Hi Mara, station crews lose hours every week to moving, opening and repacking soft cargo bags. I want a free-flying robot with two arms that does this in the cabin air, driven by an operator on the ground. We'd build about six a year, and the first two have to be with a crew this year, so we'll be changing things after we see them used. Aim for $80,000 of parts per robot. There's no money for tooling.

It should carry a 15 kg bag in both hands over 4 m, from rest to rest, in 20 s. Fingertips need to reach 500 mm from the shoulder, and the hands should open at least 80 mm and pinch with 40 N. We'll rehearse on the ground first, so each arm must hold 7.5 kg at full reach for a few seconds. Without its arms, the body has to stay within 650 mm wide, 550 mm front to back and 450 mm high, so people can still get past it. Keep the whole robot under 30 kg, and give it an hour of work per charge.

It lives among people. Covers and shells must be UL 94 V-0. Bag straps float about, so no cables outside the arms. The operator must be able to judge depth and see what each hand is holding. The crew needs one stop button that cuts both the arms and the fans, a light that shows from across the cabin that it's live, and somewhere at each end to grab and tow it (allow for a 100 N pull). If a section of an arm or a hand fails, they should be able to take it off without stripping the rest of the arm.

**Design reasoning**

**What the bag asks of fans and joints**

1. **Thrust.** Going 4 m from rest to rest in 20 s takes 4 × 4 / 20² = 0.04 m/s². At the 30 kg limit plus the bag, that is 45 × 0.04 = 1.8 N.

2. **Joint torque.** The ground rehearsal sets this, not flight. With the arm straight, the grasp lies 521 mm along it and 274 mm to one side, about 0.59 m from the first axis. The load gives 7.5 × 9.81 × 0.59 = 43 N m, and I estimate 14 N m for the arm itself: 57 N m. At the wrist the lever is 0.275 m, so 20 N m plus about 2 for the hand.

**Flying without a front or a back**

3. **Eight fans in four corner pods.** One central blower with steered outlets would need air ducts where the battery and boards sit. Six fixed, reversible fans are the least that control six freedoms, and one failure loses one. Eight keep all six with a fan dead. Two ducts cross in each pod, at 45° up and down.
   - At an estimated 0.75 N per fan, the weakest of the three main directions gets 8 × 0.75 × 0.5 = 3 N.
   - The weakest of the three main turning axes gets 8 × 0.75 × 0.707 × 0.107 m = 0.45 N m.
   - A 120 mm propeller runs in a 127 mm throat.

4. **The arms hang on an aluminium box, not on the shells.** Two milled 6061 crossbeams, 40 mm high, stand between two 2 mm decks, with longerons and bulkheads. The beam's outer pockets have 4 mm flanges and 10 mm corners, against 2.5 and 5.5 elsewhere, because the arms twist it there.

**Arms that pass a strap and a cable**

5. **Seven axes.** Six place a hand. The seventh lets the elbow swing clear of the bag while both hands hold still.

6. **Strain-wave gears with hollow shafts.** Direct drive loses: 57 N m is 71 times the 0.8 N m peak of a 50 mm motor.

| | J1 to J4 | J5 to J7 |
|---|---|---|
| Need on the ground | 57 N m | 22 N m |
| Motor peak × ratio × 0.7 | 0.8 × 160 × 0.7 = 90 N m | 0.42 × 100 × 0.7 = 29 N m |
| Joint peak | 64 N m (gear's limit) | 28 N m |
| Joint rated | 28 N m | 11 N m |

   The small unit everywhere would fail at the shoulder. The large one everywhere would add 77 g of gear, motor and brake at each wrist joint. Both share one seat, output bearing, board and encoders.

7. **One housing, twelve times.** Each is a 76 mm drum with a side branch, milled from 7075. One program and fixture for 72 a year hold the cost down. A link flange stays on the output of every joint but J3, which carries the upper arm directly. The next branch goes over the flange with four M3 screws, reached through a snap-on panel. A link comes off with any joint it holds still inside.

8. **Cables inside.** Supply, bus and camera wires pass a 9 mm liner in each output shaft, with a slack coil behind it. They can't turn endlessly, so a hardened 4 mm pin stops each joint at 164° either way. At 64 N m it takes 64 / 0.029 = 2.2 kN, or 176 MPa in shear. The blow of a moving arm, and the pressure on the groove's aluminium end, are still to be worked out.

**Hands for soft bags**

9. **Sliding jaws.** A pivoted 104 mm finger would tilt 23° to open 40 mm, and a strap would slide out. Here one pinion drives two racks, so the pads stay parallel. The motor's 1.6 N m on a 7.2 mm radius gives 111 N per rack. Friction of 0.14 in the bushes and 0.2 at the rack pad leaves 111 × 0.82 / 2.16 = 42 N at the tip. The 2.16 is 1 + 2 × 0.14 × 112 / 27 (tip 112 mm above the rails, bushes 27 mm apart); the rack pad and the rack's own offset from the rails take the missing 0.18.

**Seeing, stopping, holding on**

10. A stereo camera with a 60 mm base looks 19° down from a raised head. A small camera on each hand looks at the grasp. A lit ring round the head shows that the robot is live.

11. The battery is 25.2 V × 10 Ah = 252 Wh. The stop button drops relays in series to the arms and to the fans, and spring brakes then close on J1 to J4. Each holds 0.12 × 160 = 19 N m.

12. A 23 mm bar under each end of the hull, with 38 mm of room behind it, is the tow handle.

**Making six a year without tooling**

- **Housings, arm tubes, shoulder mounts, hand frames, palms, fingers, spokes, beams:** milled aluminium. Pockets have radii that a cutter can leave.
- **Gear and motor housings, plates, shafts:** 7075, turned and then milled and drilled, so the bearing seats are round about one axis.
- **Decks, longerons, bulkheads, spine top:** laser-cut 6061 sheet. Everything is flat, and edge threads are tapped afterwards.
- **Pods, shells, noses, chins, head, caps, gripper shells:** nylon powder printing in PA12, ordered in its flame-retardant grade. Hull walls are 2.4 to 2.6 mm. The hollow pods have 10 mm holes to let the powder out. Each pod exceeds the shop's printer, so its corner and fairing are printed apart and bonded on spigots.
- **Belly hatch, edge strips, light ring, finger pads:** laser-cut ABS, polycarbonate and EPDM sheet.
- **Racks and pinions:** 42CrMo4, with cut teeth, blackened.
- **Bought:** gear sets, frameless motors, bearings, brakes, encoders, grip motors, fan motors and propellers, battery, computer, flight controller, fan drives, cameras, radio.

**Order of assembly**

1. Build each joint unit from the output bearing back to the board.
2. Fit the lower deck with controller and fan drives, then the four pods with their bulkheads.
3. Add the rear beam, then the front beam with shoulder mounts and first joints.
4. Add longerons, upper deck, power board, computer and radio.
5. Add noses, chins and side shells, then battery and belly hatch, then the spine top with the head.
6. Build each forearm from the hand back to the elbow and add the upper arm. Put the first shoulder housing on the beam's joint, hang the arm on the second housing, join the two and close the nacelle.

For service, leads to the spine top have a loose turn, so that it lifts by 150 mm with everything plugged in.

**Check against the brief**

- **Six a year, first two this year:** no piece needs a mould. Delivery is still to be shown, from the suppliers' lead times.
- **$80,000:** not costed; every part needs a quote before release. Printed and laser-cut pieces, one housing for twelve places and two joint sizes serve it.
- **15 kg over 4 m in 20 s:** 2 × √(4 × 38.5 / 3) = 14 s by calculation, if the thrust passes through the common centre of mass. With the bag off that line, some thrust goes into keeping the hull straight; to be tested.
- **Reach 500 mm:** met, 609 mm from the middle of the first shoulder drum.
- **Opening 80 mm:** met, 95 mm.
- **Pinch 40 N:** 42 N calculated, a thin margin; to be tested.
- **7.5 kg on the ground:** 57 of 64 N m calculated; to be tested. It is above the rated torque, so seconds only. The brakes won't hold it, so the load needs a sling. Pads alone would need a friction of 74 / (2 × 42) = 0.88, so hook the bag's handle over a finger.
- **Body size:** met, 548 × 476 × 380 mm of 650 × 550 × 450.
- **30 kg:** met on estimate. The budget is 20.5 kg; a tally of hull 12.0 and arms 2 × 5.75 gives 23.5 kg. To be weighed.
- **One hour:** with all fans at 9,000 rpm (101 W), electronics (25 W) and brakes (24 W), about 100 W remains for the arms and their drive boards, less what reserve and ageing take from the 252 Wh. To be tested.
- **V-0 covers:** to be tested. The powder and sheet grades are V-0, but such a rating holds for a thickness, and the thinnest covers are 1.5 mm. Finger pads, rack pads and cable liners are not V-0 and need their own acceptance.
- **No cables outside the arms:** met, the arms' cables all run inside shafts, housings and shells. Each fan's lead lies open under a spoke in its duct, so the grilles must keep straps off it too.
- **Depth and hand views, visible light:** provided; to be tested. The hull hides the ring from below; a second light there isn't in the model yet.
- **Stop:** to be tested. The wrists have no brakes, only gear drag. With the fans cut, robot and bag drift on at up to 2 × 4 / 20 = 0.4 m/s; a speed limit near people has to be set.
- **Removing a section:** met for all but the first joint. The hand comes off by four screws and its plugs. A section further up is parted at both ends, by four screws at a branch and six at either end of the upper arm, whose upper end must come off first.
- **100 N tow:** to be tested.
- **Driving from the ground, opening and repacking bags:** not shown. The radio link's delay and the bag work need trials with operators.
- **Living among people:** missed. The fan ducts have no guards, so fingers, hair and bag straps can reach the blades. Before release every duct needs a removable grille at both ends that keeps them out, tested for the thrust and running time it costs; until then the fans don't run near anyone, in the cabin or in rehearsal. Flat discs won't do: each mouth runs over the edge of its pod, and a pod's two ducts share one exit, which bends round the flank and in front must let the nacelle's cap out. The grilles' shape, their fixing to the hollow pods and a mesh that stops hair are still to be worked out. A straight arm can press with 64 / 0.59 = 108 N, a bent one with more; the force allowed against a person isn't settled.

Still open:

- The first joint's motor and gear come out only with the front beam off. The shoulder mount's tongue lies behind the beam, and its four M5 screws go in from behind. Both must be redrawn so that mount and joint come off forward with the beam in place.
- The fans can't hold the hull against fast arms. At 0.4 N m, a quarter turn of the bag at 0.52 m takes at least 8 s, counting the bag alone. The arms' mass and the shoulders' distance from the hull's middle lengthen it; how fast the hull stays still is to be tested, and whether that pace suits the crew is to be asked.

design.py (build123d, millimetres) builds the pieces and their assembly, and ends with product, the parts list, where each made piece names the folder of its shop programs. Its other words: bodies: what moves as one, the first standing still; joins: how the copies of a body hold; joints: a tree, each at 0 in the pose drawn; flexible: thin and springy; stops: copies that meet at the end of a range; couples: gears, screws, belts and cables; cables: drawn only; order: each copy with the way it comes from, and how far; show: about six seconds of the product at work; stands: false if it is held, hung or bolted down; yearly: how many are made in a year; spec: the ratings, loads, sizes and flows of such a product; drives: what moves each axis; tools: tool points with their payload; balances: it walks, flies, swims or balances. Part 1 of 4:

FILE: design.py
"""A free-flying cabin robot with eight ducted fans and two seven-axis arms."""

import functools
import math
from collections import defaultdict

from build123d import *


FLY_Z = 164.2
SEAM = 0.5  # running gap between two links
PLAY = 0.2  # round printed pieces
PRESS = 0.02  # interference of pressed seats
LIGHT_PRESS = 0.01  # interference of bearing seats
SHRINK = 0.06  # interference of the stator, of which warm aluminium gives up 0.02
BOND = 0.03  # play of round seats that are bonded
SLIP = 0.03  # play of pilots, taken off the shaft
LEAD = 0.4  # lead-in chamfer
NIP = 0.15  # left under the screws that clamp the output bearing, whose rings are up to 0.12 narrow
PITCH = {2: 0.4, 2.5: 0.45, 3: 0.5, 4: 0.7, 5: 0.8}
TAP_DRILL = {2: 1.6, 2.5: 2.05, 3: 2.5, 4: 3.3, 5: 4.2}
CLEAR = {2: 2.4, 2.5: 2.9, 3: 3.4, 4: 4.5, 5: 5.5}
SINK = 2.24  # countersink, in thread diameters (ISO 10642)
DRILL_POINT = 140

# Joint housing: the drum stands on z with its cap up, the branch points along x
DRUM_R = 38
BRANCH = 53  # drum axis to branch face
LINK = DRUM_R + SEAM + BRANCH  # from one housing's middle to the next
DRUM_BORE, DRUM_ROOM = 69, 70.2  # the seat of a joint unit or a link flange, and the bore above it, which passes a circular spline
CAP_D, CAP_T, ROOM_LEAD = 71.6, 2, 0.3
CAP_SLOT = (27, 2.5)
CAP_FINGERS = (0, 120, -120)
CAP_KEY_D, CAP_KEY_R, CAP_KEY_ANGLE, CAP_KEY_L = 3, 34.2, 60, 7.5  # the cap goes on one way only
CROWN, HEEL = (1.8, 6), (1.2, 1.5)  # rounding of the cap end and of the seam end: radial, axial
BLEND = (  # along the branch: x, corner across and high on the cap's side, and on the seam's side
    (0, *CROWN, *HEEL), (9, 2.9, 6.2, 2.3, 2.4), (18, 6.4, 7.4, 5.6, 5.2), (27, 13.4, 12, 12.4, 11),
    (36, 24, 20.5, 23, 20), (45, 33.5, 31, 33, 31), (BRANCH, 37.6, 37.6, 37.6, 37.6))
WINDOW_LOW, WINDOW_HIGH, WINDOW_R = -31, 28, 4
BRANCH_POCKETS = ((30, 71, 10), (42.5, 70, 21))  # floor, width, corner
LINK_FLANGE_T, BRANCH_OPENING = 7, 50  # the flange that a branch is screwed to, and the way for the leads behind it
BRANCH_PCD, BRANCH_SCREW_ANGLES = 63, (82, 98, 262, 278)  # a straight driver reaches them through the panel's window, on both sides of the motor
PANEL_T, PRY_NOTCH = 2, (1, 8)
BRIDGE_T, BRIDGE_R, BRIDGE_ANGLE, BRIDGE_POST = 2.4, (32.3, 35.3), 72, 6  # the spring behind each hook of a panel
BARB, FINGER_T, FINGER_W = 0.7, 1.1, 12  # snap fingers of caps, panels and hatches

# What both sizes of joint unit share: z runs from the seam into the drum
LIP_T, LIP_BORE = 4, 48
# Of the lip's screws, two stand at the window's corners and two near the branch, so that the drum's closed half takes a tilt; all miss the spline's screws
LIP_PCD, LIP_ANGLES = 58, (22.5, 90, 157.5, 202.5, 270, 337.5)
HUB_D, HUB_FACE, SPIGOT_D, FLOOR_T = 40, 0.5, 44, 4.5
HUB_PCD, HUB_ANGLES = 32, (0, 60, 120, 180, 240, 300)
DOWEL_D, DOWEL_L, DOWEL_OUT, DOWEL_ANGLE = 3, 8, 3, 90
STOP_PIN_D, STOP_PIN_L, STOP_PIN_OUT, STOP_GROOVE, STOP_SWING = 4, 12, 2.3, (5, 2.2), 163  # the pin meets the groove's ends at 164 degrees each way
CABLE_BORE, CABLE_HOLE, TUBE_D, TUBE_END = 10, 16, 12, 69.7
LINER_BORE, LINER_END, LINER_FLARE = 9, 66, 2
SEAL_W, V_RING_W, V_RING_BORE = 3, 4.5, 11.5  # lip seal 44 x 48 x 3; V-ring 12 A, which is stretched onto the tube
RING_D, RING_W, RING_SPLIT = 51, 5, 45.5  # crossed-roller ring 40 x 51 x 5
RING_END, CASE_FACE, SHAFT_FACE = LIP_T + RING_W, LIP_T + NIP, HUB_FACE + NIP
CASE_D, CASE_BORE, CASE_PILOT, REGISTER = 64, 47, 2.2, 2
FLEX_Z, FLEX_BOSS_T = 11, 2
BALL_BORE, BALL_SPLIT, BALL_D, BALL_W, BALL_SHOULDER = 15, 17.9, 24, 5, 21.5  # 6802
SPACER_L, WAVE_GAP, BACK_WEB, POST_BAR = 2, 0.5, 2, 7
SHAFT_BORE, SHAFT_SHOULDER, SHAFT_FLAT = 12.8, 17, 7.2
BRAKE_D, BRAKE_HUB, BRAKE_END, BRAKE_PCD, BRAKE_ANGLES = 34, 20, 59.5, 29, (0, 180)
BOARD_D, BOARD_FLATS, BOARD_BORE, BOARD_Z, BOARD_T = 54, 50, 14, 62.5, 1.6
BOARD_TOP = BOARD_Z + BOARD_T
# Two equal nonius rings, one each side of the board. Their tracks have the radii that the sensor (iC-MU, 0.9 high) asks for, 0.4 from its top
ENCODER_D, ENCODER_BORE, ENCODER_T, TRACK_RADII, TRACK_GAP = 30, 17, 1.4, (9.44, 13.04), 1.3
SHAFT_END, OUTPUT_RING_Z = BOARD_Z - TRACK_GAP, BOARD_TOP + TRACK_GAP
MOTOR_RING_Z = SHAFT_END - ENCODER_T
ENCODER_HUB_D, HUB_SCREW_Z, HUB_END = 19, 68.4, 70.2
NUT_Z, NUT_PITCH, NUT_NOTCH = 56, 0.5, (2, 1)  # the motor's ring sits on the rotor shaft's nut, M15 x 0.5
GUIDE_BORE, GUIDE_SPOUT, GUIDE_D, GUIDE_MOUTH, GUIDE_SLIT = 7.6, 9.2, 25, 2, 2.2  # the fixed bell mouth over the encoder hub
GUIDE_GAP, GUIDE_T, GUIDE_ARM, GUIDE_FOOT = 0.5, 1.2, (4.4, 2), (5.6, 6)
GUIDE_TOP, GUIDE_SEAT = HUB_END + GUIDE_GAP + GUIDE_T, BOARD_TOP + GUIDE_FOOT[1]
COUPLER, COUPLER_R, COUPLER_ANGLE, COUPLER_Z = (4, 16), 15.5, 310, 70.5  # plug and jack of the wrist camera's coax
POST_PCD, POST_ANGLES = 42, (65, 245)
LEAD_NOTCH, LEAD_NOTCH_DROP = (12, 9), 5  # open to the outside, so that the motor's plug passes
MOTOR_LEAD_ANGLE, MOTOR_PLUG_ANGLE, BRAKE_LEAD_ANGLE, BRAKE_PLUG_ANGLE = 135, 213, 310, 5
PLUG_R, TIE_ANGLES, TIE_SPAN, TIE_HOLE = 21, (335, 155), 7, 2.8  # the branch's lead and the shaft's
SUPPLY_PLUG, BUS_PLUG = -30, -68  # degrees from a lead's tie
SLACK_R, SLACK_Z = (13, 21), (-10.5, -15)  # the loose coil of the lead behind each output


class Large:
    """The unit of J1 to J4: strain-wave set of size 20, motor 50 x 8, and a brake"""
    RATIO, RATED, PEAK = 160, 28, 64  # N m, the gear's own ratings; at 70% the motor would give 30 and 90
    FLEX_D, FLEX_BOSS, FLEX_BORE, FLEX_PCD, FLEX_ANGLES = 51, 32, 20, 26, [15 + 30 * k for k in range(12)]
    SPLINE_D, SPLINE_Z, SPLINE_END, SPLINE_PCD, SPLINE_ANGLES = 70, 19, 25, 62, (15, 45, 135, 165, 195, 225, 315, 345)
    DOWEL_ANGLES, DOWEL_L, DOWEL_SEAT, DOWEL_SLOT = (75, 255), 14, 6.2, 3.6  # the spline fills the drum: two dowels centre it and the bearing plate
    WAIST_END, SHOULDER_END, FLEX_ROOM = 10.5, 11.5, 53  # the waist leaves room for the panel's lower bridge
    PLATE_END, PILOT_END, FLANGE_END, FLANGE_D = 27, 28.5, 29.5, 68
    FRONT_BALL_Z, REAR_BALL_Z = SPLINE_END + SPACER_L, 45.5
    STATOR_D, STATOR_BORE, STATOR_Z, STATOR_END = 50, 32, 29, 45
    ROTOR_BORE, ROTOR_Z, ROTOR_END = 26, 33, 42
    MOTOR_D, BACK_D, PAD_D, MOTOR_END = 53, 53, 35, 52.5


class Small:
    """The unit of J5 to J7: strain-wave set of size 17, and motor 38 x 10"""
    RATIO, RATED, PEAK = 100, 11, 28  # N m, the motor's at 70%; the gear bears 16 and 37
    FLEX_D, FLEX_BOSS, FLEX_BORE, FLEX_PCD, FLEX_ANGLES = 44, 30, 15, 24, [22.5 + 45 * k for k in range(8)]
    SPLINE_D, SPLINE_Z, SPLINE_END, SPLINE_PCD, SPLINE_ANGLES = 60, 18.5, 23.5, 54, (30, 150, 210, 330)
    PLATE_END, PILOT_END, FLANGE_END, FLANGE_D = 26.5, 28.5, 29, 62
    FRONT_BALL_Z, REAR_BALL_Z = SPLINE_END + SPACER_L, NUT_Z - SPACER_L - BALL_W
    STATOR_D, STATOR_BORE, STATOR_Z, STATOR_END = 38, 24, 31, 48.5
    ROTOR_BORE, ROTOR_Z, ROTOR_END = 18, 33, 46.5
    MOTOR_D, BACK_D, PAD_D, MOTOR_END = 42, 48, 28, 55.5


# Upper arm tube: z runs from the shoulder down, the hatch faces x
TUBE_L, TUBE_BORE, TUBE_MOUTH, TUBE_FLANGE, RIM_T = 94, 72, 44, 8, 5
TUBE_DOWEL_L, TUBE_DOWEL_SEAT = 10, 5.5  # goes in the hole that a stop pin has in the other drums
BULGE, BULGE_RAMP, BULGE_HALF_ANGLE, HATCH_X = 7.5, 24, 55, 42.5
HATCH, HATCH_OPENING, HATCH_T = (60, 20), (55, 15), 1.5

# Gripper: z runs from the wrist seam to the fingertips, the jaws move along x
WRIST_RING_D, WRIST_RING_L = 71.6, 10
HOOD_Y, HOOD_SLOPE, HOOD_BLEND, HOOD_END, HOOD_END_X, HOOD_CORNER, HOOD_LEAN = 30, (16, 40), 30, 104.5, 29, 13, 4.5
WAIST_X, WAIST_Z = 32.5, (10, 48)
PALM_X, PALM_Y, PALM_NECK, PALM_SHOULDER, PALM_FACE, PALM_EDGE = 72, 22, 65, 106, 124, 5
GRIP_WALL, GRIP_END_WALL = 2, 1.5
PALM_BACK, PALM_FLOOR, PALM_BACK_X = 99, 102, 60
JAW_ROOM, RACK_ROOM, ROOM_Y = 67, 60.5, 18
FRAME, FRAME_CORNER, FRAME_BASE, FRAME_PILOT = (60.4, 55.4), 16, 4, 1.5  # the hand's frame
LEG_X, LEG_Y, LEG_CORNER, LEG_FOOT, LEG_TAP = 25.5, 10.5, 5.5, (19, 12), 10.2
PALM_BOLT_X, PALM_DOWEL_Y, SHELL_BOLT_X = 25, 7, 36
RAIL_D, RAIL_BORE, RAIL_Y, RAIL_Z = 8, 4, 11, 116.5
RAIL_UNDER = 0.02  # f7: 0.013 to 0.028 under size
BUSH_D, BUSH_WALL, BUSH_L, JAW_L = 10, 0.99, 6, 19  # two wrapped bushes, ISO 3547, carry each jaw; in a seat of 10 H7 they leave the rail 0.003 to 0.083
SLEEVE_X, SLEEVE_Y, RACK_RELIEF = -13.5, 4.5, 0.6  # a jaw's sleeve reaches on past its pad, into a notch of the other jaw
JAW_OPEN, JAW_MOST = 42, 47.5  # from the middle to a pad
JAW_X, JAW_Y, JAW_Z, JAW_END = JAW_ROOM - JAW_MOST - JAW_L, 17.3, 109, PALM_FACE + SEAM
JAW_SCREWS, LUG_L, RACK_SCREWS = (5.5, 15.5), 12, (3.7, 9.2)
MODULE, PINION_TEETH, BACKLASH = 0.8, 18, 0.06
PINION_R = MODULE * PINION_TEETH / 2
RACK_Z, RACK_W, RACK_BACK, RACK_REACH = 103, 6, 14, 54
RACK_PAD_D, RACK_PAD_STEM, RACK_PAD_GAP = 5, 3, 0.1  # backs each rack at the pinion
GEARMOTOR_D, GEARMOTOR_L, GEARMOTOR_PILOT, GEARMOTOR_SHAFT, GEARMOTOR_SCREWS = 36, 22, 12, 6, 12
GEARMOTOR_SOCKET, GEARMOTOR_SOCKET_AT = (6, 7, 4), (14.5, 0)  # keyed and latching, on the motor's back
KEY_W, KEY_TOP = 2, 4
PAD_T, DIGIT_L, DIGIT_X, DIGIT_NARROW, DIGIT_ROOT = 1, 104, 30, 20, 19
DIGIT_BEND, DIGIT_BLEND, DIGIT_TIP_Y, DIGIT_TIP_X, DIGIT_BEVEL = 81, 8, 7, 5.5, 3
DIGIT_POCKET = (4, 23, 49, 19)  # floor, from, to, half width
ROOT_POCKET = (15, 11, 22, 12, 16)  # x, y, long, wide, deep
GUARD_BEND, GUARD_END, GUARD_EDGE = 34, 52, 9.5
WRIST_PAD, WRIST_PAD_Z, WRIST_PAD_T, WRIST_PAD_SINK = (17, 14), 31, 4, 0.5
EYE_D, EYE_L, EYE_AT, EYE_TILT = 7, 10, (0, -30, 108), 16  # the wrist camera under the hood looks at the grasp

SHOULDER_X = 226
POSE = (29, 12.5, 30, 90.5, -59, 1.5, 0)
LIMITS = ((-150, 150), (-10, 170), (-160, 160), (-30, 130), (-160, 160), (-90, 90), (-90, 90))
UNITS = (Large,) * 4 + (Small,) * 3
SPEEDS = (60, 60, 60, 60, 90, 90, 90)

# Hull, drawn for its rear upper quarter; the rear and the underside mirror the front and the top
HULL_Z, HULL_X, DIAGONAL = 120, 188, 231  # the slanted walls lie on x + y = DIAGONAL
SPINE_X, SPINE_Y, SPINE_R, WALL, COVER_T = 86, 233, 27, 2.4, 3
FACE_R = DIAGONAL / math.sqrt(2)  # from the middle to a slanted wall
SPINE_SIDE = (2 * SPINE_X - DIAGONAL) / math.sqrt(2)  # where that wall meets the spine, along the wall
COVER_SCREW, BELLY_SCREW, SHELL_SCREW = (65, 211), (65, 149), (-19, 103)
STRIP_W, TAB_W, LEDGE = 14, 30, (80, 120)
DISH, DISH_Y, DISH_R, DISH_DEPTH, DISH_SLOPE = (134, 100), -103, 14, 11, 20
CHIN_Y, CHIN_ANGLE, RECESS_X, RECESS_Y = 157, 30, 56, 154
HANDLE_D, HANDLE_Y, HANDLE_Z = 23, 204, 77
BEAM_X, BEAM_Y, BEAM_BACK, BEAM_Z, BEAM_WALL = 184, 238, 206, 20, 2.5
BEAM_CORNER, END_FLANGE, END_CORNER = 5.5, 4, 10  # of the pockets; the outer two lie where an arm twists the beam
BEAM_SCREW, BEAM_BOLT, BEAM_BOSS, FOOT_T = (32, 218), (66, 218), 9, 4  # the screws hold nose and chin, the bolts the decks
LAP_X, LAP_T, LAP_SCREWS, LAP_SCREW_Z, LAP_SINK, MOUNT_L = 144, 14, (152, 176), 12, 8, 18
LAP_DOWEL_D, LAP_DOWEL_L = 4, 12
RAMP_ANGLE, RAMP_COVE, RAMP_GAP = 30, 6, 2  # the shoulder mount's ring rises to its tongue by a ramp
SENSOR_WINDOW = (14, 6)
DECK_T, DECK_END = 2, 227
DECK_Z = BEAM_Z + DECK_T
LONGERON_X, LONGERON_T, LONGERON_SCREWS = 47, 6, (57, 116, 148)
LONGERON_SLOTS, LONGERON_CHORD = ((0, 100), (86, 44), (132, 18), (178, 44)), 8  # middle and length
BULKHEAD, BULKHEAD_T, POD_SCREWS, POD_SCREW_Z, DECK_SCREWS = (-14, 82), 8, (-6, 20, 42), 13, (7, 70)
SPINE_POSTS = (Vector(57, 57), Vector(-57, 57))  # tie the spine's top to the deck behind the neck

# Pod: "out" runs outward along the hull's diagonal, "along" sideways along its slanted wall
POD_X, POD_SIDE, POD_TOP_Y, POD_NOSE_Z = 274, 99, 200, 62
POD_FLANK, POD_BLEND, POD_EDGE, SLOPE_COVE = 70, 42, 8, 40
POD_WALL, POD_ESCAPE_D, POD_ESCAPES = 2.6, 10, ((62, 60), (62, -60), (90, 95), (90, -95))  # the powder leaves by holes in the wall against the hull
# A pod is larger than the powder printer's room: its outer corner and the fairing beside the nose are printed apart and bonded on
CORNER_OUT, FAIRING_ALONG, POD_SPIGOT = 326, -64, (14, 9, 6)  # spigot: outside, bore, length
CORNER_LAND, SOCKET_SLOT = 1.5, 1.2  # the corner's blunt edge, and the extra length of its second socket
SLOPE_Z, SLOPE_DRIFT = 68, 14  # the sloped faces start from this height on the diagonal, at 45 degrees, and rise outward
DUCT_OUT, DUCT_CROSS = 246, 95  # where the two ducts cross
DUCT_R, THROAT_R, EXIT_R, FLARE = 76, 63.5, (75.5, 75), (8, 26, 38, 64)
SPOKE_ANGLES, SPOKE_R, SPOKE_W, SPOKE_TOP, SPOKE_T, SPOKE_BLEND, SPOKE_EDGE = (90, 210, 330), 75, 13, 2, 9, 18, 3
SPOKE_SCREW_R, SEAT_T, EAR_R, EAR_T = 69, 6, 19, 2
SPOKE_GROOVE = (26, 62, 7, 6)  # from, to, wide, deep
SPOKE_BOTTOM = SPOKE_TOP + SPOKE_T
BELL_D, BELL_END, PROP_R, PROP_HUB, PROP_T = 28, 26, 60, 13, 7
CHANNEL_ALONG, CHANNEL_W, ARM_CHANNEL_Y = -32, 20, 197
FAN_LEAD, FAN_LEAD_HOLE = (Vector(12.5, 56, -14), Vector(12.5, 84, -20)), 9.5  # passes the motor's plug
NACELLE = ((38.2, MOUNT_L + PLAY), (35.6, 33.6), (28, 76))  # radius and depth round the first joint
NACELLE_WALL, NACELLE_END, NACELLE_LAP = 2, 58, 3  # a cap closes it behind this depth
NACELLE_EARS, NACELLE_EAR_PCD, NACELLE_EAR = (90, 270), 69, (11, 9, 3)  # across, long on the pod, thick on the cap
LEAD_BAY, LEAD_BAY_D = (20.5, 4), 30  # room for the arm's lead beside that joint

# Head: z is its line of sight, y is up, the origin is the middle of its face
HEAD, HEAD_R, HEAD_AT, HEAD_TILT = (135, 86), 25, (0, -64, 187), 19
FACE_T, GLOW_END, BEZEL_END, SHELL_END, HEAD_L = 2, 8, 30, 95, 102
VISOR, VISOR_Y, VISOR_R, VISOR_BEVEL, VISOR_DEPTH = (119, 42), 12, 17, 4, 20
STEREO_BASE, LENS_D, LENS_Z, CAMERA, CAMERA_SCREW = 60, 22, 11, (92, 28, 14), 12
MOUTH, MOUTH_Y = (27, 2.5), -28
HEAD_POSTS = ((54, 24), (-54, 24), (50, -27), (-50, -27))
NECK, NECK_Y, NECK_SCREWS = (60, 40), 18, ((21, 0), (-21, 0), (0, 15))

# Electrics
BATTERY, BATTERY_SCREWS = (132, 200, 58), (73, 70)
SPACER = 8
POWER_BOARD, POWER_AT = (160, 100), (0, -80)
POWER_SCREWS = [Vector(x, y) for x, y in ((75, 45), (75, -45), (-75, 45), (-75, -45), (0, 24), (10, -45))]
POWER_PLUGS = {"battery": (-55, -36), "switch": (-17, -36), "stop": (-14, -8), "flight": (-70, -18), "signals": (-70, 20), "computer": (0, 38),
               "left arm": (44, 38), "left fans": (22, 38), "right fans": (-22, 38), "right arm": (-44, 38)}
SOCKET_OUT = 4  # how far the sockets of the bought units stand out
COMPUTER, COMPUTER_AT, COMPUTER_SCREWS = (100, 79, 30), (0, 70), (43, 29)
RADIO, RADIO_AT, RADIO_SCREW = (56, 36, 14), (142, 0), 34
STACK, STACK_SCREWS = (42, 42, 7), (15.25, 15.25)  # 30.5 mm flight stack pattern
FAN_DRIVE_X = 75
BLOWER, BLOWER_T, BLOWER_Y, BLOWER_SCREWS = 60, 15, 88, (25, 25)
STOP_AT, STOP_D, SWITCH_AT, SWITCH_D, SOCKET_AT, SOCKET_D = (0, 165), 16, (-42, 165), 19, (42, 165), 12
VENT, VENT_PITCH = (4, 44), 8
DECK_WINDOWS = ((0, 170, 76, 56), (0, -170, 76, 56), (0, 70, 68, 76), (0, -91, 76, 50))  # x, y, wide, long
SERVICE_WINDOWS = ((0, 0, 50, 50), (76, 0, 48, 50), (-76, 0, 48, 50))  # flight controller and fan drives come out through the upper deck
DECK_WINGS = ((88, 30), (168, 30), (168, 44), (88, 118))


# ---------------------------------------------------------------- features

def polar(radius, angle, z=0):
    return Vector(radius * math.cos(math.radians(angle)), radius * math.sin(math.radians(angle)), z)


def circle_of(pcd, angles, z=0):
    return [polar(pcd / 2, angle, z) for angle in angles]


def corners(x, y, z=0, at=(0, 0)):
    return [Vector(at[0] + i * x, at[1] + j * y, z) for i in (1, -1) for j in (1, -1)]


def frame(origin, z_dir, x_dir=None):
    return Plane(origin=origin, x_dir=x_dir, z_dir=z_dir).location


def facing(points, way):
    """Frames on the given points whose z points out of the work."""
    return [frame(point, way) for point in points]


def polygon(points, plane=Plane.XY, round_at=()):
    """A closed outline; round_at pairs a corner's number with its radius."""
    with BuildSketch() as outline:
        Polygon(*points, align=None)
        for index, radius in round_at:
            fillet(outline.vertices().sort_by_distance((*points[index], 0))[0], radius)
    return plane * Face(outline.face().outer_wire())


def rounded(size, radius, plane=Plane.XY, at=(0, 0), inset=0):
    with BuildSketch() as outline:
        with Locations(at):
            RectangleRounded(size[0] - 2 * inset, size[1] - 2 * inset, min(radius, min(size) / 2 - 0.01) - inset)
    return plane * outline.face()


def slot(size, plane=Plane.XY, at=(0, 0), inset=0, rotation=0):
    with BuildSketch() as outline:
        with Locations(at):
            SlotOverall(size[0] - 2 * inset, size[1] - 2 * inset, rotation=rotation)
    return plane * outline.face()


def rise(face, way, mode=Mode.ADD):
    """Extrudes an outline by a vector."""
    extrude(face, amount=Vector(way).length, dir=Vector(way).normalized(), mode=mode)


def turn(section, mode=Mode.ADD):
    """Revolves a half section, given as (radius, z), about z."""
    revolve(polygon(section, Plane.XZ), Axis.Z, mode=mode)


def arc(section, middle, spread):
    """Revolves a section about z, through a spread of degrees."""
    revolve(Rot(0, 0, middle - spread / 2) * polygon(section, Plane.XZ), Axis.Z, spread)


def block(x, y, z, mode=Mode.ADD):
    with Locations((min(x), min(y), min(z))):
        Box(abs(x[1] - x[0]), abs(y[1] - y[0]), abs(z[1] - z[0]), align=Align.MIN, mode=mode)


def rounds(frames, d, length, mode=Mode.ADD):
    """A cylinder from each frame along its -z."""
    with Locations(*frames):
        Cylinder(d / 2, length, align=(Align.CENTER, Align.CENTER, Align.MAX), mode=mode)


def holes(frames, d, depth):
    rounds(frames, d, depth, Mode.SUBTRACT)


def shaped_holes(frames, section):
    drill = Solid.revolve(polygon(section, Plane.XZ), 360, Axis.Z)
    add([at * drill for at in frames], mode=Mode.SUBTRACT)


def sunk_holes(frames, thread, depth):
    head, shank = SINK * thread / 2, CLEAR[thread] / 2
    shaped_holes(frames, [(0, 0), (head, 0), (shank, shank - head), (shank, -depth), (0, -depth)])


def point_of(d):
    return d / 2 / math.tan(math.radians(DRILL_POINT / 2))


def drilled_for(thread, depth):
    return depth + 1.6 * PITCH[thread]


def tapped_holes(frames, thread, depth):
    core, drilled = TAP_DRILL[thread], drilled_for(thread, depth)
    shaped_holes(frames, [(0, 0), (thread / 2, 0), (thread / 2, -depth), (core / 2, -depth), (core / 2, -drilled), (0, -drilled - point_of(core))])


def dowel_holes(frames, d, depth):
    """Reamed to the depth at which the pin stops."""
    seat, core = (d - PRESS) / 2, (d - 0.2) / 2
    shaped_holes(frames, [(0, 0), (seat, 0), (seat, -depth), (core, -depth), (core, -depth - 0.6), (0, -depth - 0.6 - point_of(2 * core))])


def insert_holes(frames, thread):
    holes(frames, thread + 1, 2 * thread + 1.5)


def sleeve(bore, outside, z0, z1, mode=Mode.ADD):
    turn([(bore / 2, z0), (outside / 2, z0), (outside / 2, z1), (bore / 2, z1)], mode)


UP, DOWN = (0, 0, 1), (0, 0, -1)


# ---------------------------------------------------------------- arm housings and covers

BRANCH_SEAT = frame((BRANCH + SEAM, 0, 0), (1, 0, 0), (0, 0, 1))  # the joint that the branch is screwed to
DRUM_SEAT = Pos(0, 0, -DRUM_R)  # the joint in the drum
FLANGE_BACK, BRANCH_FLOOR = -SEAM - LINK_FLANGE_T, BRANCH_POCKETS[-1][0] - BRANCH - SEAM
FLANGE_SCREWS, FLANGE_DOWEL = circle_of(BRANCH_PCD, BRANCH_SCREW_ANGLES, FLANGE_BACK), Vector(-LIP_PCD / 2, 0, FLANGE_BACK)


def link_flange(seat):
    """The face that goes on a joint's output: 40 mm pilot, six M3 on a 32 mm circle, one dowel, and the groove of the stop pin"""
    spigot = [(0, -SEAM), (SPIGOT_D / 2, -SEAM), (SPIGOT_D / 2, LIP_T - LEAD), (SPIGOT_D / 2 - LEAD, LIP_T), (HUB_D / 2 + LEAD, LIP_T),
              (HUB_D / 2, LIP_T - LEAD), (HUB_D / 2, HUB_FACE), (0, HUB_FACE)]
    add(seat * Solid.revolve(polygon(spigot, Plane.XZ), 360, Axis.Z))
    holes([seat * Pos(p) for p in circle_of(HUB_PCD, HUB_ANGLES, HUB_FACE)], CLEAR[3], FLOOR_T)
    holes([seat * Pos(polar(HUB_PCD / 2, DOWEL_ANGLE, HUB_FACE))], DOWEL_D + SLIP, FLOOR_T)
    holes([seat * Pos(0, 0, HUB_FACE)], CABLE_HOLE, FLOOR_T)
    wide, deep = STOP_GROOVE
    inner, outer = (LIP_PCD - wide) / 2, (LIP_PCD + wide) / 2
    groove = polygon([(inner, -SEAM), (outer, -SEAM), (outer, -SEAM - deep), (inner, -SEAM - deep)], Plane.XZ)
    add(seat * Rot(0, 0, -STOP_SWING) * Solid.revolve(groove, 2 * STOP_SWING, Axis.Z), mode=Mode.SUBTRACT)
    holes([seat * Pos(p) for p in circle_of(LIP_PCD, (STOP_SWING, -STOP_SWING), -SEAM)], wide, deep)


def make_link_flange():
    """Stays on a joint's output. The next housing goes over it, and comes off by four screws with its own joint unit in place"""
    r, well, floor = (DRUM_BORE - SLIP) / 2, BRANCH_OPENING / 2, HUB_FACE - FLOOR_T
    with BuildPart() as flange:
        turn([(0, -SEAM), (r, -SEAM), (r, FLANGE_BACK + LEAD), (r - LEAD, FLANGE_BACK), (well, FLANGE_BACK), (well, floor), (0, floor)])
        link_flange(Location())
        holes(facing(FLANGE_SCREWS, DOWN), 3, LINK_FLANGE_T)
        dowel_holes([frame(FLANGE_DOWEL, DOWN)], DOWEL_D, DOWEL_L - DOWEL_OUT)
    return flange.part


def unit_seat(seat, length):
    """The bore and lip that carry a joint unit"""
    shaped_holes([seat], [(0, 0), (LIP_BORE / 2, 0), (LIP_BORE / 2, LIP_T), (DRUM_BORE / 2, LIP_T), (DRUM_BORE / 2, length - LEAD),
                          (DRUM_BORE / 2 + LEAD, length), (0, length)])
    sunk_holes([seat * at for at in facing(circle_of(LIP_PCD, LIP_ANGLES), DOWN)], 3, LIP_T)
    holes([seat * Pos(LIP_PCD / 2, 0, LIP_T)], STOP_PIN_D + SLIP, LIP_T)


def branch_section(x, top_y, top_z, low_y, low_z):
    """A square across the branch whose corners are quarter ellipses."""
    with BuildSketch(Plane.YZ.offset(x)) as section:
        with BuildLine():
            arcs = [EllipticalCenterArc((i * (DRUM_R - a), j * (DRUM_R - b)), a, b, start_angle=90 * k, arc_size=90)
                    for k, (i, j, a, b) in enumerate(((1, 1, top_y, top_z), (-1, 1, top_y, top_z), (-1, -1, low_y, low_z), (1, -1, low_y, low_z)))]
            for corner, following in zip(arcs, arcs[1:] + arcs[:1]):
                Line(corner @ 1, following @ 0)
        make_face()
    return section.sketch.face()


@functools.cache
def housing_skin():
    """Half a drum, which flows into the round end of the branch."""
    with BuildPart() as skin:
        loft([branch_section(*row) for row in BLEND])
        with BuildSketch(Plane.YZ) as half:
            add(Plane.YZ.to_local_coords(branch_section(*BLEND[0])))
            split(bisect_by=Plane.YZ)
        revolve(half.sketch, Axis.Z, 180)
    return skin.part


def window(inset=0):
    middle = (WINDOW_LOW + WINDOW_HIGH) / 2
    return rounded((4 * DRUM_R, WINDOW_HIGH - WINDOW_LOW), WINDOW_R, Plane.XZ.offset(-2 * DRUM_R), (-2 * DRUM_R, middle), inset)


def branch_pocket(floor, width, corner):
    return rounded((width, WINDOW_HIGH - WINDOW_LOW), corner, Plane.YZ.offset(floor), (0, (WINDOW_LOW + WINDOW_HIGH) / 2))


def make_joint_housing():
    with BuildPart() as housing:
        add(housing_skin())
        unit_seat(DRUM_SEAT, 2 * DRUM_R - CAP_T)
        room, ledge = DRUM_ROOM / 2, DRUM_R - CAP_T
        turn([(0, WINDOW_LOW), (room, WINDOW_LOW), (room, ledge - ROOM_LEAD), (room + ROOM_LEAD, ledge), (0, ledge)], Mode.SUBTRACT)
        holes([Pos(0, 0, DRUM_R)], CAP_D, CAP_T)
        rise(window(), (0, -4 * DRUM_R, 0), Mode.SUBTRACT)
        for floor, width, corner in BRANCH_POCKETS:
            rise(branch_pocket(floor, width, corner), (-floor - WINDOW_R, 0, 0), Mode.SUBTRACT)
        r, opening = DRUM_BORE / 2, BRANCH_OPENING / 2  # the seat of the link flange
        shaped_holes([BRANCH_SEAT], [(0, -SEAM), (r + LEAD, -SEAM), (r, -SEAM - LEAD), (r, FLANGE_BACK), (opening, FLANGE_BACK), (opening, BRANCH_FLOOR), (0, BRANCH_FLOOR)])
        holes([BRANCH_SEAT * Pos(p) for p in FLANGE_SCREWS], CLEAR[3], FLANGE_BACK - BRANCH_FLOOR)
        holes([BRANCH_SEAT * Pos(FLANGE_DOWEL)], DOWEL_D + SLIP, FLANGE_BACK - BRANCH_FLOOR)
        holes([Pos(polar(CAP_KEY_R, CAP_KEY_ANGLE, DRUM_R - CAP_T))], CAP_KEY_D, CAP_KEY_L)
    return housing.part


def snap_finger(face, root, edge):
    """Catches behind an edge with a 45 degree ramp, so that a hook in the cover's slot pulls it off"""
    crest, ramp = face + PLAY + BARB, edge + PLAY - 0.05
    top, tip = ramp - PLAY - BARB, edge - 3.2
    return [(face - FINGER_T, root), (face, root), (face, ramp), (crest, top), (crest, top - 0.5), (face - PLAY, tip), (face - FINGER_T, tip)]


def make_joint_cap():
    r, under = DRUM_ROOM / 2 - PLAY, DRUM_R - CAP_T
    finger = snap_finger(r, under - 1, WINDOW_HIGH)
    spread = math.degrees(FINGER_W / r)
    with BuildPart() as cap:
        rounds([Pos(0, 0, DRUM_R)], CAP_D - 2 * PLAY, CAP_T)
        chamfer(cap.edges().sort_by(Axis.Z)[-1], LEAD)
        sleeve(2 * (r - FINGER_T) - PLAY, 2 * r + PLAY, under - 1.5, under)
        for angle in CAP_FINGERS:
            arc(finger, angle, spread)
        rounds([Pos(polar(CAP_KEY_R, CAP_KEY_ANGLE, under))], CAP_KEY_D - 2 * PLAY, CAP_KEY_L - 0.5)
        rise(slot(CAP_SLOT, Plane.XY.offset(DRUM_R), rotation=90), (0, 0, -CAP_T), Mode.SUBTRACT)
    return cap.part


def make_joint_panel():
    """Both hooks are ramped at 45 degrees, so that a blade in the notch draws the panel straight off."""
    r, (inner, outer) = DRUM_R - PANEL_T, BRIDGE_R
    spread = math.degrees(FINGER_W / r)
    with BuildPart() as panel:
        sleeve(2 * r, 2 * DRUM_R, WINDOW_LOW, WINDOW_HIGH)
        rise(window(1.5 * PLAY), (0, -4 * DRUM_R, 0), Mode.INTERSECT)
        block((-PRY_NOTCH[0] - 1.5 * PLAY, 0), (0, DRUM_R), (-PRY_NOTCH[1] / 2, PRY_NOTCH[1] / 2), Mode.SUBTRACT)
        for edge, way, bore in ((WINDOW_HIGH, 1, DRUM_ROOM), (WINDOW_LOW, -1, DRUM_BORE)):  # a hook on a sprung bridge behind each rim of the window
            catch = bore / 2 + PLAY
            back, face, crest = (edge + way * dz for dz in (-1.5 * PLAY - BRIDGE_T, -1.5 * PLAY, BARB))
            arc([(inner, back), (outer, back), (outer, face), (inner, face)], 180, BRIDGE_ANGLE)
            arc([(inner, face), (catch, face), (catch - 0.9, crest), (catch - 1.1, crest)], 180, spread)
            for side in (1, -1):
                arc([(inner, back), (r + 1, back), (r + 1, face), (inner, face)], 180 + side * (BRIDGE_ANGLE + BRIDGE_POST) / 2, BRIDGE_POST)
    return panel.part


TUBE_SEAT, TUBE_FLOOR, TUBE_PILOT = Pos(0, 0, TUBE_L + SEAM), TUBE_L + SEAM + HUB_FACE - FLOOR_T, 3
TUBE_PILOT_D, TUBE_DOWEL = LIP_BORE - PLAY / 2, Vector(-LIP_PCD / 2, 0, 0)
HATCH_PLANE = Plane((HATCH_X, 0, TUBE_L / 2), x_dir=UP, z_dir=(1, 0, 0))


def tube_section(z, bulge=BULGE):
    """The tube's outline, which swells toward the hatch."""
    swell = bulge * math.sin(math.pi / 2 * min(min(z, TUBE_L - z) / BULGE_RAMP, 1)) ** 2
    points = [polar(DRUM_R + swell * math.cos(math.pi * k / 12) ** 2, BULGE_HALF_ANGLE * k / 6) for k in range(-6, 7)]
    with BuildSketch(Plane.XY.offset(z)) as section:
        with BuildLine():
            Spline(*points, tangents=(polar(1, 90 - BULGE_HALF_ANGLE), polar(1, 90 + BULGE_HALF_ANGLE)))
            ThreePointArc(points[-1], (-DRUM_R, 0), points[0])
        make_face()
    return section.sketch.face()


@functools.cache
def tube_skin():
    with BuildPart() as skin:
        loft([tube_section(TUBE_L * k / 16) for k in range(17)])
    return skin.part


def make_upper_arm():
    with BuildPart() as tube:
        add(tube_skin())
        split(bisect_by=HATCH_PLANE, keep=Keep.BOTTOM)
        pilot, end = TUBE_PILOT_D / 2, -TUBE_PILOT
        turn([(0, 0), (pilot, 0), (pilot, end + LEAD), (pilot - LEAD, end), (0, end)])  # centres in the shoulder's lip
        turn([(0, end), (TUBE_MOUTH / 2, end), (TUBE_MOUTH / 2, TUBE_FLANGE), (TUBE_BORE / 2, TUBE_FLANGE), (TUBE_BORE / 2, TUBE_L - RIM_T),
              (TUBE_MOUTH / 2, TUBE_L - RIM_T), (TUBE_MOUTH / 2, TUBE_FLOOR), (0, TUBE_FLOOR)], Mode.SUBTRACT)
        holes(facing(circle_of(LIP_PCD, LIP_ANGLES), DOWN), 3, TUBE_FLANGE)
        dowel_holes([frame(TUBE_DOWEL, DOWN)], STOP_PIN_D, TUBE_DOWEL_SEAT)
        link_flange(TUBE_SEAT)
        rise(slot(HATCH, HATCH_PLANE), (-HATCH_T, 0, 0), Mode.SUBTRACT)
        rise(slot(HATCH_OPENING, HATCH_PLANE), (-HATCH_X / 2, 0, 0), Mode.SUBTRACT)
    return tube.part


def make_arm_hatch():
    y = HATCH_OPENING[1] / 2 - PLAY
    finger = snap_finger(y, -HATCH_T, math.sqrt((TUBE_BORE / 2) ** 2 - (y + PLAY) ** 2) - HATCH_X)
    with BuildPart() as hatch:
        rise(slot(HATCH, inset=PLAY), (0, 0, -HATCH_T))
        rise(slot(CAP_SLOT), (0, 0, -HATCH_T), Mode.SUBTRACT)
        for side in (0, 180):
            rise(Rot(0, 0, side) * polygon(finger, Plane.YZ.offset(-FINGER_W / 2)), polar(FINGER_W, side))
    return hatch.part


# ---------------------------------------------------------------- joint units; u is Large or Small

def gear_housing_section(u):
    """The pilot's chamfer leads it over the step in the drum's bore."""
    pilot, step, case, seat, register = (DRUM_BORE - SLIP) / 2, (DRUM_ROOM - DRUM_BORE) / 2, CASE_D / 2, (RING_D - LIGHT_PRESS) / 2, (u.SPLINE_D + SLIP) / 2
    outside = [(pilot - step, CASE_FACE), (pilot, CASE_FACE + step), (pilot, LIP_T + CASE_PILOT), (case, LIP_T + CASE_PILOT)]
    if u is Large:
        rim, room = u.FLANGE_D / 2, u.FLEX_ROOM / 2
        back = [(case, u.WAIST_END), (rim, u.WAIST_END), (rim, u.SPLINE_Z), (room, u.SPLINE_Z), (room, u.SHOULDER_END), (CASE_BORE / 2, u.SHOULDER_END)]
    else:
        top = u.SPLINE_Z + REGISTER
        back = [(case, top), (register + LEAD, top), (register, top - LEAD), (register, u.SPLINE_Z), (CASE_BORE / 2, u.SPLINE_Z)]
    return outside + back + [(CASE_BORE / 2, RING_END), (seat, RING_END), (seat, CASE_FACE + LEAD), (seat + LEAD, CASE_FACE)]


LIP_TAP, SPLINE_TAP, BRAKE_TAP, POST_TAP = 7, 6.5, 3.8, 5.8
STOP_PIN_SEAT, DOWEL_SEAT = STOP_PIN_L - STOP_PIN_OUT - CASE_FACE, DOWEL_L - DOWEL_OUT


def spline_screws(u, z):
    return circle_of(u.SPLINE_PCD, u.SPLINE_ANGLES, z)


def spline_dowels(z):
    return circle_of(Large.SPLINE_PCD, Large.DOWEL_ANGLES, z)


def make_gear_housing(u):
    with BuildPart() as housing:
        turn(gear_housing_section(u))
        tapped_holes(facing(circle_of(LIP_PCD, LIP_ANGLES, CASE_FACE), DOWN), 3, LIP_TAP)
        dowel_holes([frame((LIP_PCD / 2, 0, CASE_FACE), DOWN)], STOP_PIN_D, STOP_PIN_SEAT)
        tapped_holes(facing(spline_screws(u, u.SPLINE_Z), UP), 3, SPLINE_TAP)
        if u is Large:
            dowel_holes(facing(spline_dowels(u.SPLINE_Z), UP), DOWEL_D, u.DOWEL_SEAT)
    return housing.part


def output_shaft_section(u):
    pilot, seat, boss, tube, bore = (HUB_D - SLIP) / 2, (HUB_D + LIGHT_PRESS) / 2, (u.FLEX_BORE - SLIP) / 2, (TUBE_D - BOND) / 2, CABLE_BORE / 2
    back = u.SPLINE_Z - V_RING_W
    return [(pilot - LEAD, SHAFT_FACE), (pilot, SHAFT_FACE + LEAD), (pilot, LIP_T), (seat, LIP_T + LEAD), (seat, RING_END), (SPIGOT_D / 2, RING_END), (SPIGOT_D / 2, FLEX_Z),
            (boss, FLEX_Z), (boss, back - LEAD), (boss - LEAD, back), (tube, back), (tube, TUBE_END - 0.3), (tube - 0.3, TUBE_END), (bore, TUBE_END), (bore, SHAFT_FACE)]


def make_output_shaft(u):
    with BuildPart() as shaft:
        turn(output_shaft_section(u))
        holes(facing(circle_of(HUB_PCD, HUB_ANGLES, FLEX_Z) + circle_of(u.FLEX_PCD, u.FLEX_ANGLES, FLEX_Z), UP), 3, FLEX_Z)
        dowel_holes([frame(polar(HUB_PCD / 2, DOWEL_ANGLE, SHAFT_FACE), DOWN)], DOWEL_D, DOWEL_SEAT)
    return shaft.part


def bearing_plate_section(u):
    pilot, seat, register = (u.STATOR_D - SHRINK - SLIP) / 2, (BALL_D - LIGHT_PRESS) / 2, (u.SPLINE_D + SLIP) / 2
    top, relief, skirt = u.FRONT_BALL_Z + BALL_W, u.SPLINE_END + 0.8, u.SPLINE_END - REGISTER
    rim, room = (u.FLANGE_D / 2, u.FLEX_ROOM / 2) if u is Large else (CASE_D / 2, CASE_BORE / 2)
    outside = [(rim, u.PLATE_END), (pilot, u.PLATE_END), (pilot, u.PILOT_END - LEAD), (pilot - LEAD, u.PILOT_END), (seat + 2, u.PILOT_END), (seat + 2, top)]
    inside = [(seat + LEAD, top), (seat, top - LEAD), (seat, u.FRONT_BALL_Z), (BALL_SHOULDER / 2, u.FRONT_BALL_Z), (BALL_SHOULDER / 2, relief), (room, relief), (room, u.SPLINE_END)]
    if u is Large:
        return [(rim, u.SPLINE_END)] + outside + inside
    return [(rim, skirt)] + outside + inside + [(register, u.SPLINE_END), (register, skirt + LEAD), (register + LEAD, skirt)]


def dowel_slot(z):
    """The second dowel only keeps spline and plate from swinging about the first."""
    return Rot(0, 0, Large.DOWEL_ANGLES[1]) * slot((Large.DOWEL_SLOT, DOWEL_D + SLIP), Plane.XY.offset(z), (Large.SPLINE_PCD / 2, 0))


def make_bearing_plate(u):
    thick = u.PLATE_END - u.SPLINE_END
    with BuildPart() as plate:
        turn(bearing_plate_section(u))
        holes(facing(spline_screws(u, u.PLATE_END), UP), CLEAR[3], thick)
        if u is Large:
            holes(facing(spline_dowels(u.PLATE_END)[:1], UP), DOWEL_D + SLIP, thick)
            rise(dowel_slot(u.PLATE_END), (0, 0, -thick), Mode.SUBTRACT)
    return plate.part


def motor_housing_section(u):
    """The rear bearing slides in its seat, against a wave washer."""
    stator, seat, shell, back = (u.STATOR_D - SHRINK) / 2, (BALL_D + LIGHT_PRESS) / 2, u.MOTOR_D / 2, u.BACK_D / 2
    roof, floor = u.STATOR_END + 1, u.REAR_BALL_Z + BALL_W + WAVE_GAP
    inside = [(stator + LEAD, u.PLATE_END), (stator, u.PLATE_END + LEAD), (stator, u.STATOR_END), (stator - 1.5, u.STATOR_END), (stator - 1.5, roof),
              (seat + LEAD, roof), (seat, roof + LEAD), (seat, floor), (BALL_SHOULDER / 2, floor), (BALL_SHOULDER / 2, u.MOTOR_END)]
    collar = [(back, roof - 3), (shell, roof - 3)] if back > shell else []
    return inside + [(back, u.MOTOR_END), *collar, (shell, u.FLANGE_END), (u.FLANGE_D / 2, u.FLANGE_END), (u.FLANGE_D / 2, u.PLATE_END)]

def motor_pad(u):
    """What stands on the web of a motor housing's back: the boss of bearing and brake, and a bar out to the board's posts."""
    with BuildSketch() as outline:
        Circle(u.PAD_D / 2)
        Rectangle(u.BACK_D + 1, POST_BAR)
        fillet([v for v in outline.vertices() if abs(v.X) < u.PAD_D / 2], 3.2)
    return Pos(0, 0, u.MOTOR_END) * Rot(0, 0, POST_ANGLES[0]) * outline.face()


def web_top(u):
    return u.STATOR_END + 1 + BACK_WEB


def lead_notch(u):
    return Rot(0, 0, MOTOR_LEAD_ANGLE) * rounded(LEAD_NOTCH, 2.2, Plane.XY.offset(u.MOTOR_END), ((BRAKE_D + LEAD_NOTCH[0]) / 2, 0))


def make_motor_housing(u):
    posts = facing(circle_of(POST_PCD, POST_ANGLES, u.MOTOR_END), UP)
    with BuildPart() as housing:
        turn(motor_housing_section(u))
        relief = Face(Wire.make_circle(u.FLANGE_D / 2, Plane.XY.offset(u.MOTOR_END)), [motor_pad(u).outer_wire()])
        rise(relief, (0, 0, web_top(u) - u.MOTOR_END), Mode.SUBTRACT)
        holes(facing(spline_screws(u, u.FLANGE_END), UP), CLEAR[3], u.FLANGE_END - u.PLATE_END)
        if u is Large:
            tapped_holes(facing(circle_of(BRAKE_PCD, BRAKE_ANGLES, u.MOTOR_END), UP), 2, BRAKE_TAP)
            holes(posts, 2.5, u.MOTOR_END - u.STATOR_END)
        else:
            tapped_holes(posts, 2.5, POST_TAP)
        rise(lead_notch(u), (0, 0, u.STATOR_END - LEAD_NOTCH_DROP - u.MOTOR_END), Mode.SUBTRACT)
    return housing.part


def rotor_shaft_section(u):
    """The magnets' steel ring is pressed on from the front, up to the collar."""
    journal, shoulder, seat, front = (BALL_BORE + LIGHT_PRESS) / 2, SHAFT_SHOULDER / 2, (u.ROTOR_BORE + PRESS) / 2, u.FRONT_BALL_Z + BALL_W
    return [(journal - 0.3, u.SPLINE_Z), (journal, u.SPLINE_Z + 0.3), (journal, front), (shoulder, front), (shoulder, u.ROTOR_Z), (seat - 0.3, u.ROTOR_Z), (seat, u.ROTOR_Z + 0.3),
            (seat, u.ROTOR_END), (seat + 0.8, u.ROTOR_END), (seat + 0.8, u.ROTOR_END + 1.5), (shoulder, u.ROTOR_END + 1.5), (shoulder, u.REAR_BALL_Z), (journal, u.REAR_BALL_Z),
            (journal, NUT_Z - 1), (BALL_BORE / 2, NUT_Z - 0.5), (BALL_BORE / 2, SHAFT_END - 0.35), (BALL_BORE / 2 - 0.35, SHAFT_END), (SHAFT_BORE / 2, SHAFT_END), (SHAFT_BORE / 2, u.SPLINE_Z)]


def shaft_flats(u):
    """They drive the wave generator and the brake's hub; each runs from an end of the shaft to a wall."""
    return [(u.SPLINE_Z, u.SPLINE_END)] + [(SHAFT_END, u.MOTOR_END)] * (u is Large)


SPACER_BORE = BALL_BORE + 0.1


def make_rotor_shaft(u):
    with BuildPart() as shaft:
        turn(rotor_shaft_section(u))
        for span in shaft_flats(u):
            block((SHAFT_FLAT, BALL_BORE), (-BALL_BORE, BALL_BORE), span, Mode.SUBTRACT)
    return shaft.part


def make_shaft_spacer():
    """Stands on a rotor bearing's inner ring, as the shoulder of what comes next."""
    with BuildPart() as ring:
        sleeve(SPACER_BORE, SHAFT_SHOULDER, 0, SPACER_L)
    return ring.part


def rotor_nut_section():
    spigot, body, bore = (ENCODER_BORE - BOND) / 2, ENCODER_HUB_D / 2, BALL_BORE / 2
    return [(spigot - 0.2, SHAFT_END), (spigot, SHAFT_END - 0.2), (spigot, MOTOR_RING_Z), (body, MOTOR_RING_Z), (body, NUT_Z), (bore, NUT_Z), (bore, SHAFT_END)]


def make_rotor_nut():
    """Clamps brake hub, spacer and rear bearing, and carries the motor's ring; it has a light threadlocker. A tube key in its notches takes both off, and lays the brake's screws open."""
    wide, deep = NUT_NOTCH
    with BuildPart() as nut:
        turn(rotor_nut_section())
        block((-wide / 2, wide / 2), (-ENCODER_BORE, ENCODER_BORE), (SHAFT_END - deep, SHAFT_END), Mode.SUBTRACT)
    return nut.part


def encoder_hub_section():
    spigot, body, bore, lip, seat = (ENCODER_BORE - BOND) / 2, ENCODER_HUB_D / 2, TUBE_D / 2, CABLE_BORE / 2 + 0.1, OUTPUT_RING_Z + ENCODER_T
    return [(spigot - 0.3, OUTPUT_RING_Z), (spigot, OUTPUT_RING_Z + 0.3), (spigot, seat), (body, seat), (body, HUB_END),
            (lip, HUB_END), (lip, TUBE_END), (bore, TUBE_END), (bore, OUTPUT_RING_Z + 0.3), (bore + 0.3, OUTPUT_RING_Z)]


def make_encoder_hub():
    """Carries the output's ring, stops on the end of the cable tube, and comes off with one set screw."""
    with BuildPart() as hub:
        turn(encoder_hub_section())
        holes([frame((ENCODER_HUB_D / 2, 0, HUB_SCREW_Z), (1, 0, 0))], 2, ENCODER_HUB_D / 2)
    return hub.part


COUPLER_SEAT = frame(polar(COUPLER_R, COUPLER_ANGLE, COUPLER_Z), polar(1, COUPLER_ANGLE + 90), UP)


def make_cable_guide():
    """Stands still on the board's posts, and leads the wires over the turning hub and into the liner. They come in by its slit."""
    bore, spout, skirt, rim = GUIDE_BORE / 2, GUIDE_SPOUT / 2, ENCODER_HUB_D / 2 + GUIDE_GAP, GUIDE_D / 2
    under, hem, end = HUB_END + GUIDE_GAP, GUIDE_SEAT - GUIDE_ARM[1], LINER_END + GUIDE_GAP
    section = [(bore, end), (spout, end), (spout, under - 0.5), (spout + 0.5, under), (skirt, under), (skirt, hem), (rim, hem), (rim, GUIDE_TOP), (bore, GUIDE_TOP)]
    feet, cradle = facing(circle_of(POST_PCD, POST_ANGLES, GUIDE_SEAT), UP), COUPLER[0] / 2 + 1
    with BuildPart() as guide:
        revolve(polygon(section, Plane.XZ, [(0, 0.5), (7, rim - skirt), (8, GUIDE_MOUTH)]), Axis.Z)
        for angle in POST_ANGLES:
            with Locations(Rot(0, 0, angle)):
                block((skirt + 0.5, POST_PCD / 2), (-GUIDE_ARM[0] / 2, GUIDE_ARM[0] / 2), (hem, GUIDE_SEAT))
        rounds(feet, *GUIDE_FOOT)
        holes(feet, CLEAR[2.5], GUIDE_FOOT[1])
        with Locations(Rot(0, 0, COUPLER_ANGLE)):
            block((skirt + 1, COUPLER_R + cradle), (0, COUPLER[0] + 1), (COUPLER_Z - cradle, COUPLER_Z))
        holes([COUPLER_SEAT * Pos(0, 0, COUPLER[1] / 2)], COUPLER[0] + 0.1, COUPLER[1])
        block((0, GUIDE_D), (-GUIDE_SLIT / 2, GUIDE_SLIT / 2), (end, GUIDE_TOP), Mode.SUBTRACT)
    return guide.part


def make_cable_liner():
    """Its free end is flared, where the wires leave for their coil."""
    bore, outside, end = LINER_BORE / 2, (CABLE_BORE + PRESS) / 2, HUB_FACE - FLOOR_T
    lip, wall = bore + LINER_FLARE + 0.2, outside - bore
    section = [(bore, LINER_END), (bore, end), (lip, end), (lip, end + wall), (outside, end + wall), (outside, LINER_END)]
    with BuildPart() as liner:
        revolve(polygon(section, Plane.XZ, [(1, LINER_FLARE), (4, LINER_FLARE - wall)]), Axis.Z)
    return liner.part


TIE_HOLES = [polar(PLUG_R + side * TIE_SPAN / 2, angle, BOARD_T) for angle in TIE_ANGLES for side in (1, -1)]


def make_joint_board():
    with BuildPart() as board:
        sleeve(BOARD_BORE, BOARD_D, 0, BOARD_T)
        block((-BOARD_FLATS / 2, BOARD_FLATS / 2), (-BOARD_D, BOARD_D), (0, BOARD_T), Mode.INTERSECT)
        holes(facing(circle_of(POST_PCD, POST_ANGLES, BOARD_T), UP), 2.7, BOARD_T)
        holes(facing(TIE_HOLES, UP), TIE_HOLE, BOARD_T)
    return board.part


def make_keyed_ring(outside, z0, z1, play=0):
    """The wave generator, or the brake's hub, which slips on and is held by the nut: the bore has a flat."""
    with BuildPart() as ring:
        sleeve(BALL_BORE + play, outside, z0, z1)
        block((SHAFT_FLAT + play / 2, BALL_BORE / 2 + 0.5), (-3, 3), (z0, z1))
    return ring.part


def make_output_seal():
    """Pressed into the lip until it meets the bearing's outer ring; it runs on the next link's spigot."""
    shaft, bore, back = SPIGOT_D / 2, (LIP_BORE + PRESS) / 2, LIP_T - SEAL_W
    with BuildPart() as seal:
        turn([(bore, back), (bore, LIP_T), (bore - 0.7, LIP_T), (bore - 0.7, back + 0.7), (shaft + 0.8, back + 0.7), (shaft + 0.45, LIP_T - 0.6),
              (shaft, LIP_T - 0.6), (shaft, LIP_T - 1), (shaft + 0.4, back)])
    return seal.part


def make_v_ring():
    """Sits on the cable tube against its shoulder; its lip runs on the wave generator's face, at z = 0, and shuts the rotor shaft's bore."""
    bore, r, back = V_RING_BORE / 2, TUBE_D / 2, -V_RING_W
    with BuildPart() as seal:
        turn([(bore, back), (r + 1.8, back), (r + 2.6, back + 2.8), (r + 0.9, back + 2.8), (r + 3, -0.5), (r + 3, 0), (r + 2.4, 0), (bore, back + 3.1)])
    return seal.part


def make_cable_tie():
    """Through two holes of the joint board; z counts from the board's underside."""
    x, top, strap = TIE_SPAN / 2 - 0.4, BOARD_T + 3.4, 0.8
    with BuildPart() as tie:
        block((-x - strap, x + strap), (-1.2, 1.2), (-strap, top + strap))
        block((-x, x), (-1.2, 1.2), (0, top), Mode.SUBTRACT)
        block((-2, 2), (-2, 2), (top, top + 3))
    return tie.part


def make_ring(bore, outside, z0, z1):
    """A bearing ring, a stator, a rotor, a hub, a washer or a tube."""
    with BuildPart() as ring:
        sleeve(bore, outside, z0, z1)
    return ring.part


def make_ball_ring(outer):
    with BuildPart() as ring:
        if outer:
            sleeve(BALL_SPLIT + 0.1, BALL_D, 0, BALL_W)
            sleeve(BALL_SPLIT - 0.5, BALL_D, 2, BALL_W - 2)
        else:
            sleeve(BALL_BORE, BALL_SPLIT, 0, BALL_W)
            sleeve(BALL_SPLIT - 0.6, BALL_D, 1.95, BALL_W - 1.95, Mode.SUBTRACT)
    return ring.part


def make_flexspline(u):
    r, bore, hub, boss = u.FLEX_D / 2, u.FLEX_BORE / 2, u.FLEX_BOSS / 2, FLEX_Z + FLEX_BOSS_T
    with BuildPart() as cup:
        turn([(bore, FLEX_Z), (hub, FLEX_Z), (hub, boss - 0.5), (r, boss - 0.5), (r, u.SPLINE_END), (r - 0.5, u.SPLINE_END), (r - 0.5, boss), (bore, boss)])
        holes(facing(circle_of(u.FLEX_PCD, u.FLEX_ANGLES, boss), UP), CLEAR[3], FLEX_BOSS_T)
    return cup.part


def make_circular_spline(u):
    with BuildPart() as spline:
        sleeve(u.FLEX_D + 0.2, u.SPLINE_D, u.SPLINE_Z, u.SPLINE_END)
        holes(facing(spline_screws(u, u.SPLINE_END), UP), CLEAR[3], u.SPLINE_END - u.SPLINE_Z)
        if u is Large:
            holes(facing(spline_dowels(u.SPLINE_END)[:1], UP), DOWEL_D + SLIP, u.SPLINE_END - u.SPLINE_Z)
            rise(dowel_slot(u.SPLINE_END), (0, 0, u.SPLINE_Z - u.SPLINE_END), Mode.SUBTRACT)
    return spline.part


def make_wave_generator(u):
    return make_keyed_ring(u.FLEX_D - 1.2, u.SPLINE_Z, u.SPLINE_END)


def make_stator(u):
    return make_ring(u.STATOR_BORE, u.STATOR_D, u.STATOR_Z, u.STATOR_END)


def make_rotor(u):
    return make_ring(u.ROTOR_BORE, u.STATOR_BORE - 0.8, u.ROTOR_Z, u.ROTOR_END)


def make_brake():
    with BuildPart() as brake:
        sleeve(BRAKE_HUB + 0.2, BRAKE_D, Large.MOTOR_END, BRAKE_END)
        screws = facing(circle_of(BRAKE_PCD, BRAKE_ANGLES, BRAKE_END), UP)
        holes(screws, CLEAR[2], BRAKE_END - Large.MOTOR_END)
        holes(screws, 4.2, 2)
    return brake.part


# ---------------------------------------------------------------- gripper

def make_wrist_ring():
    with BuildPart() as ring:
        rounds([Pos(0, 0, WRIST_RING_L)], WRIST_RING_D, WRIST_RING_L)
        unit_seat(Location(), WRIST_RING_L)
    return ring.part
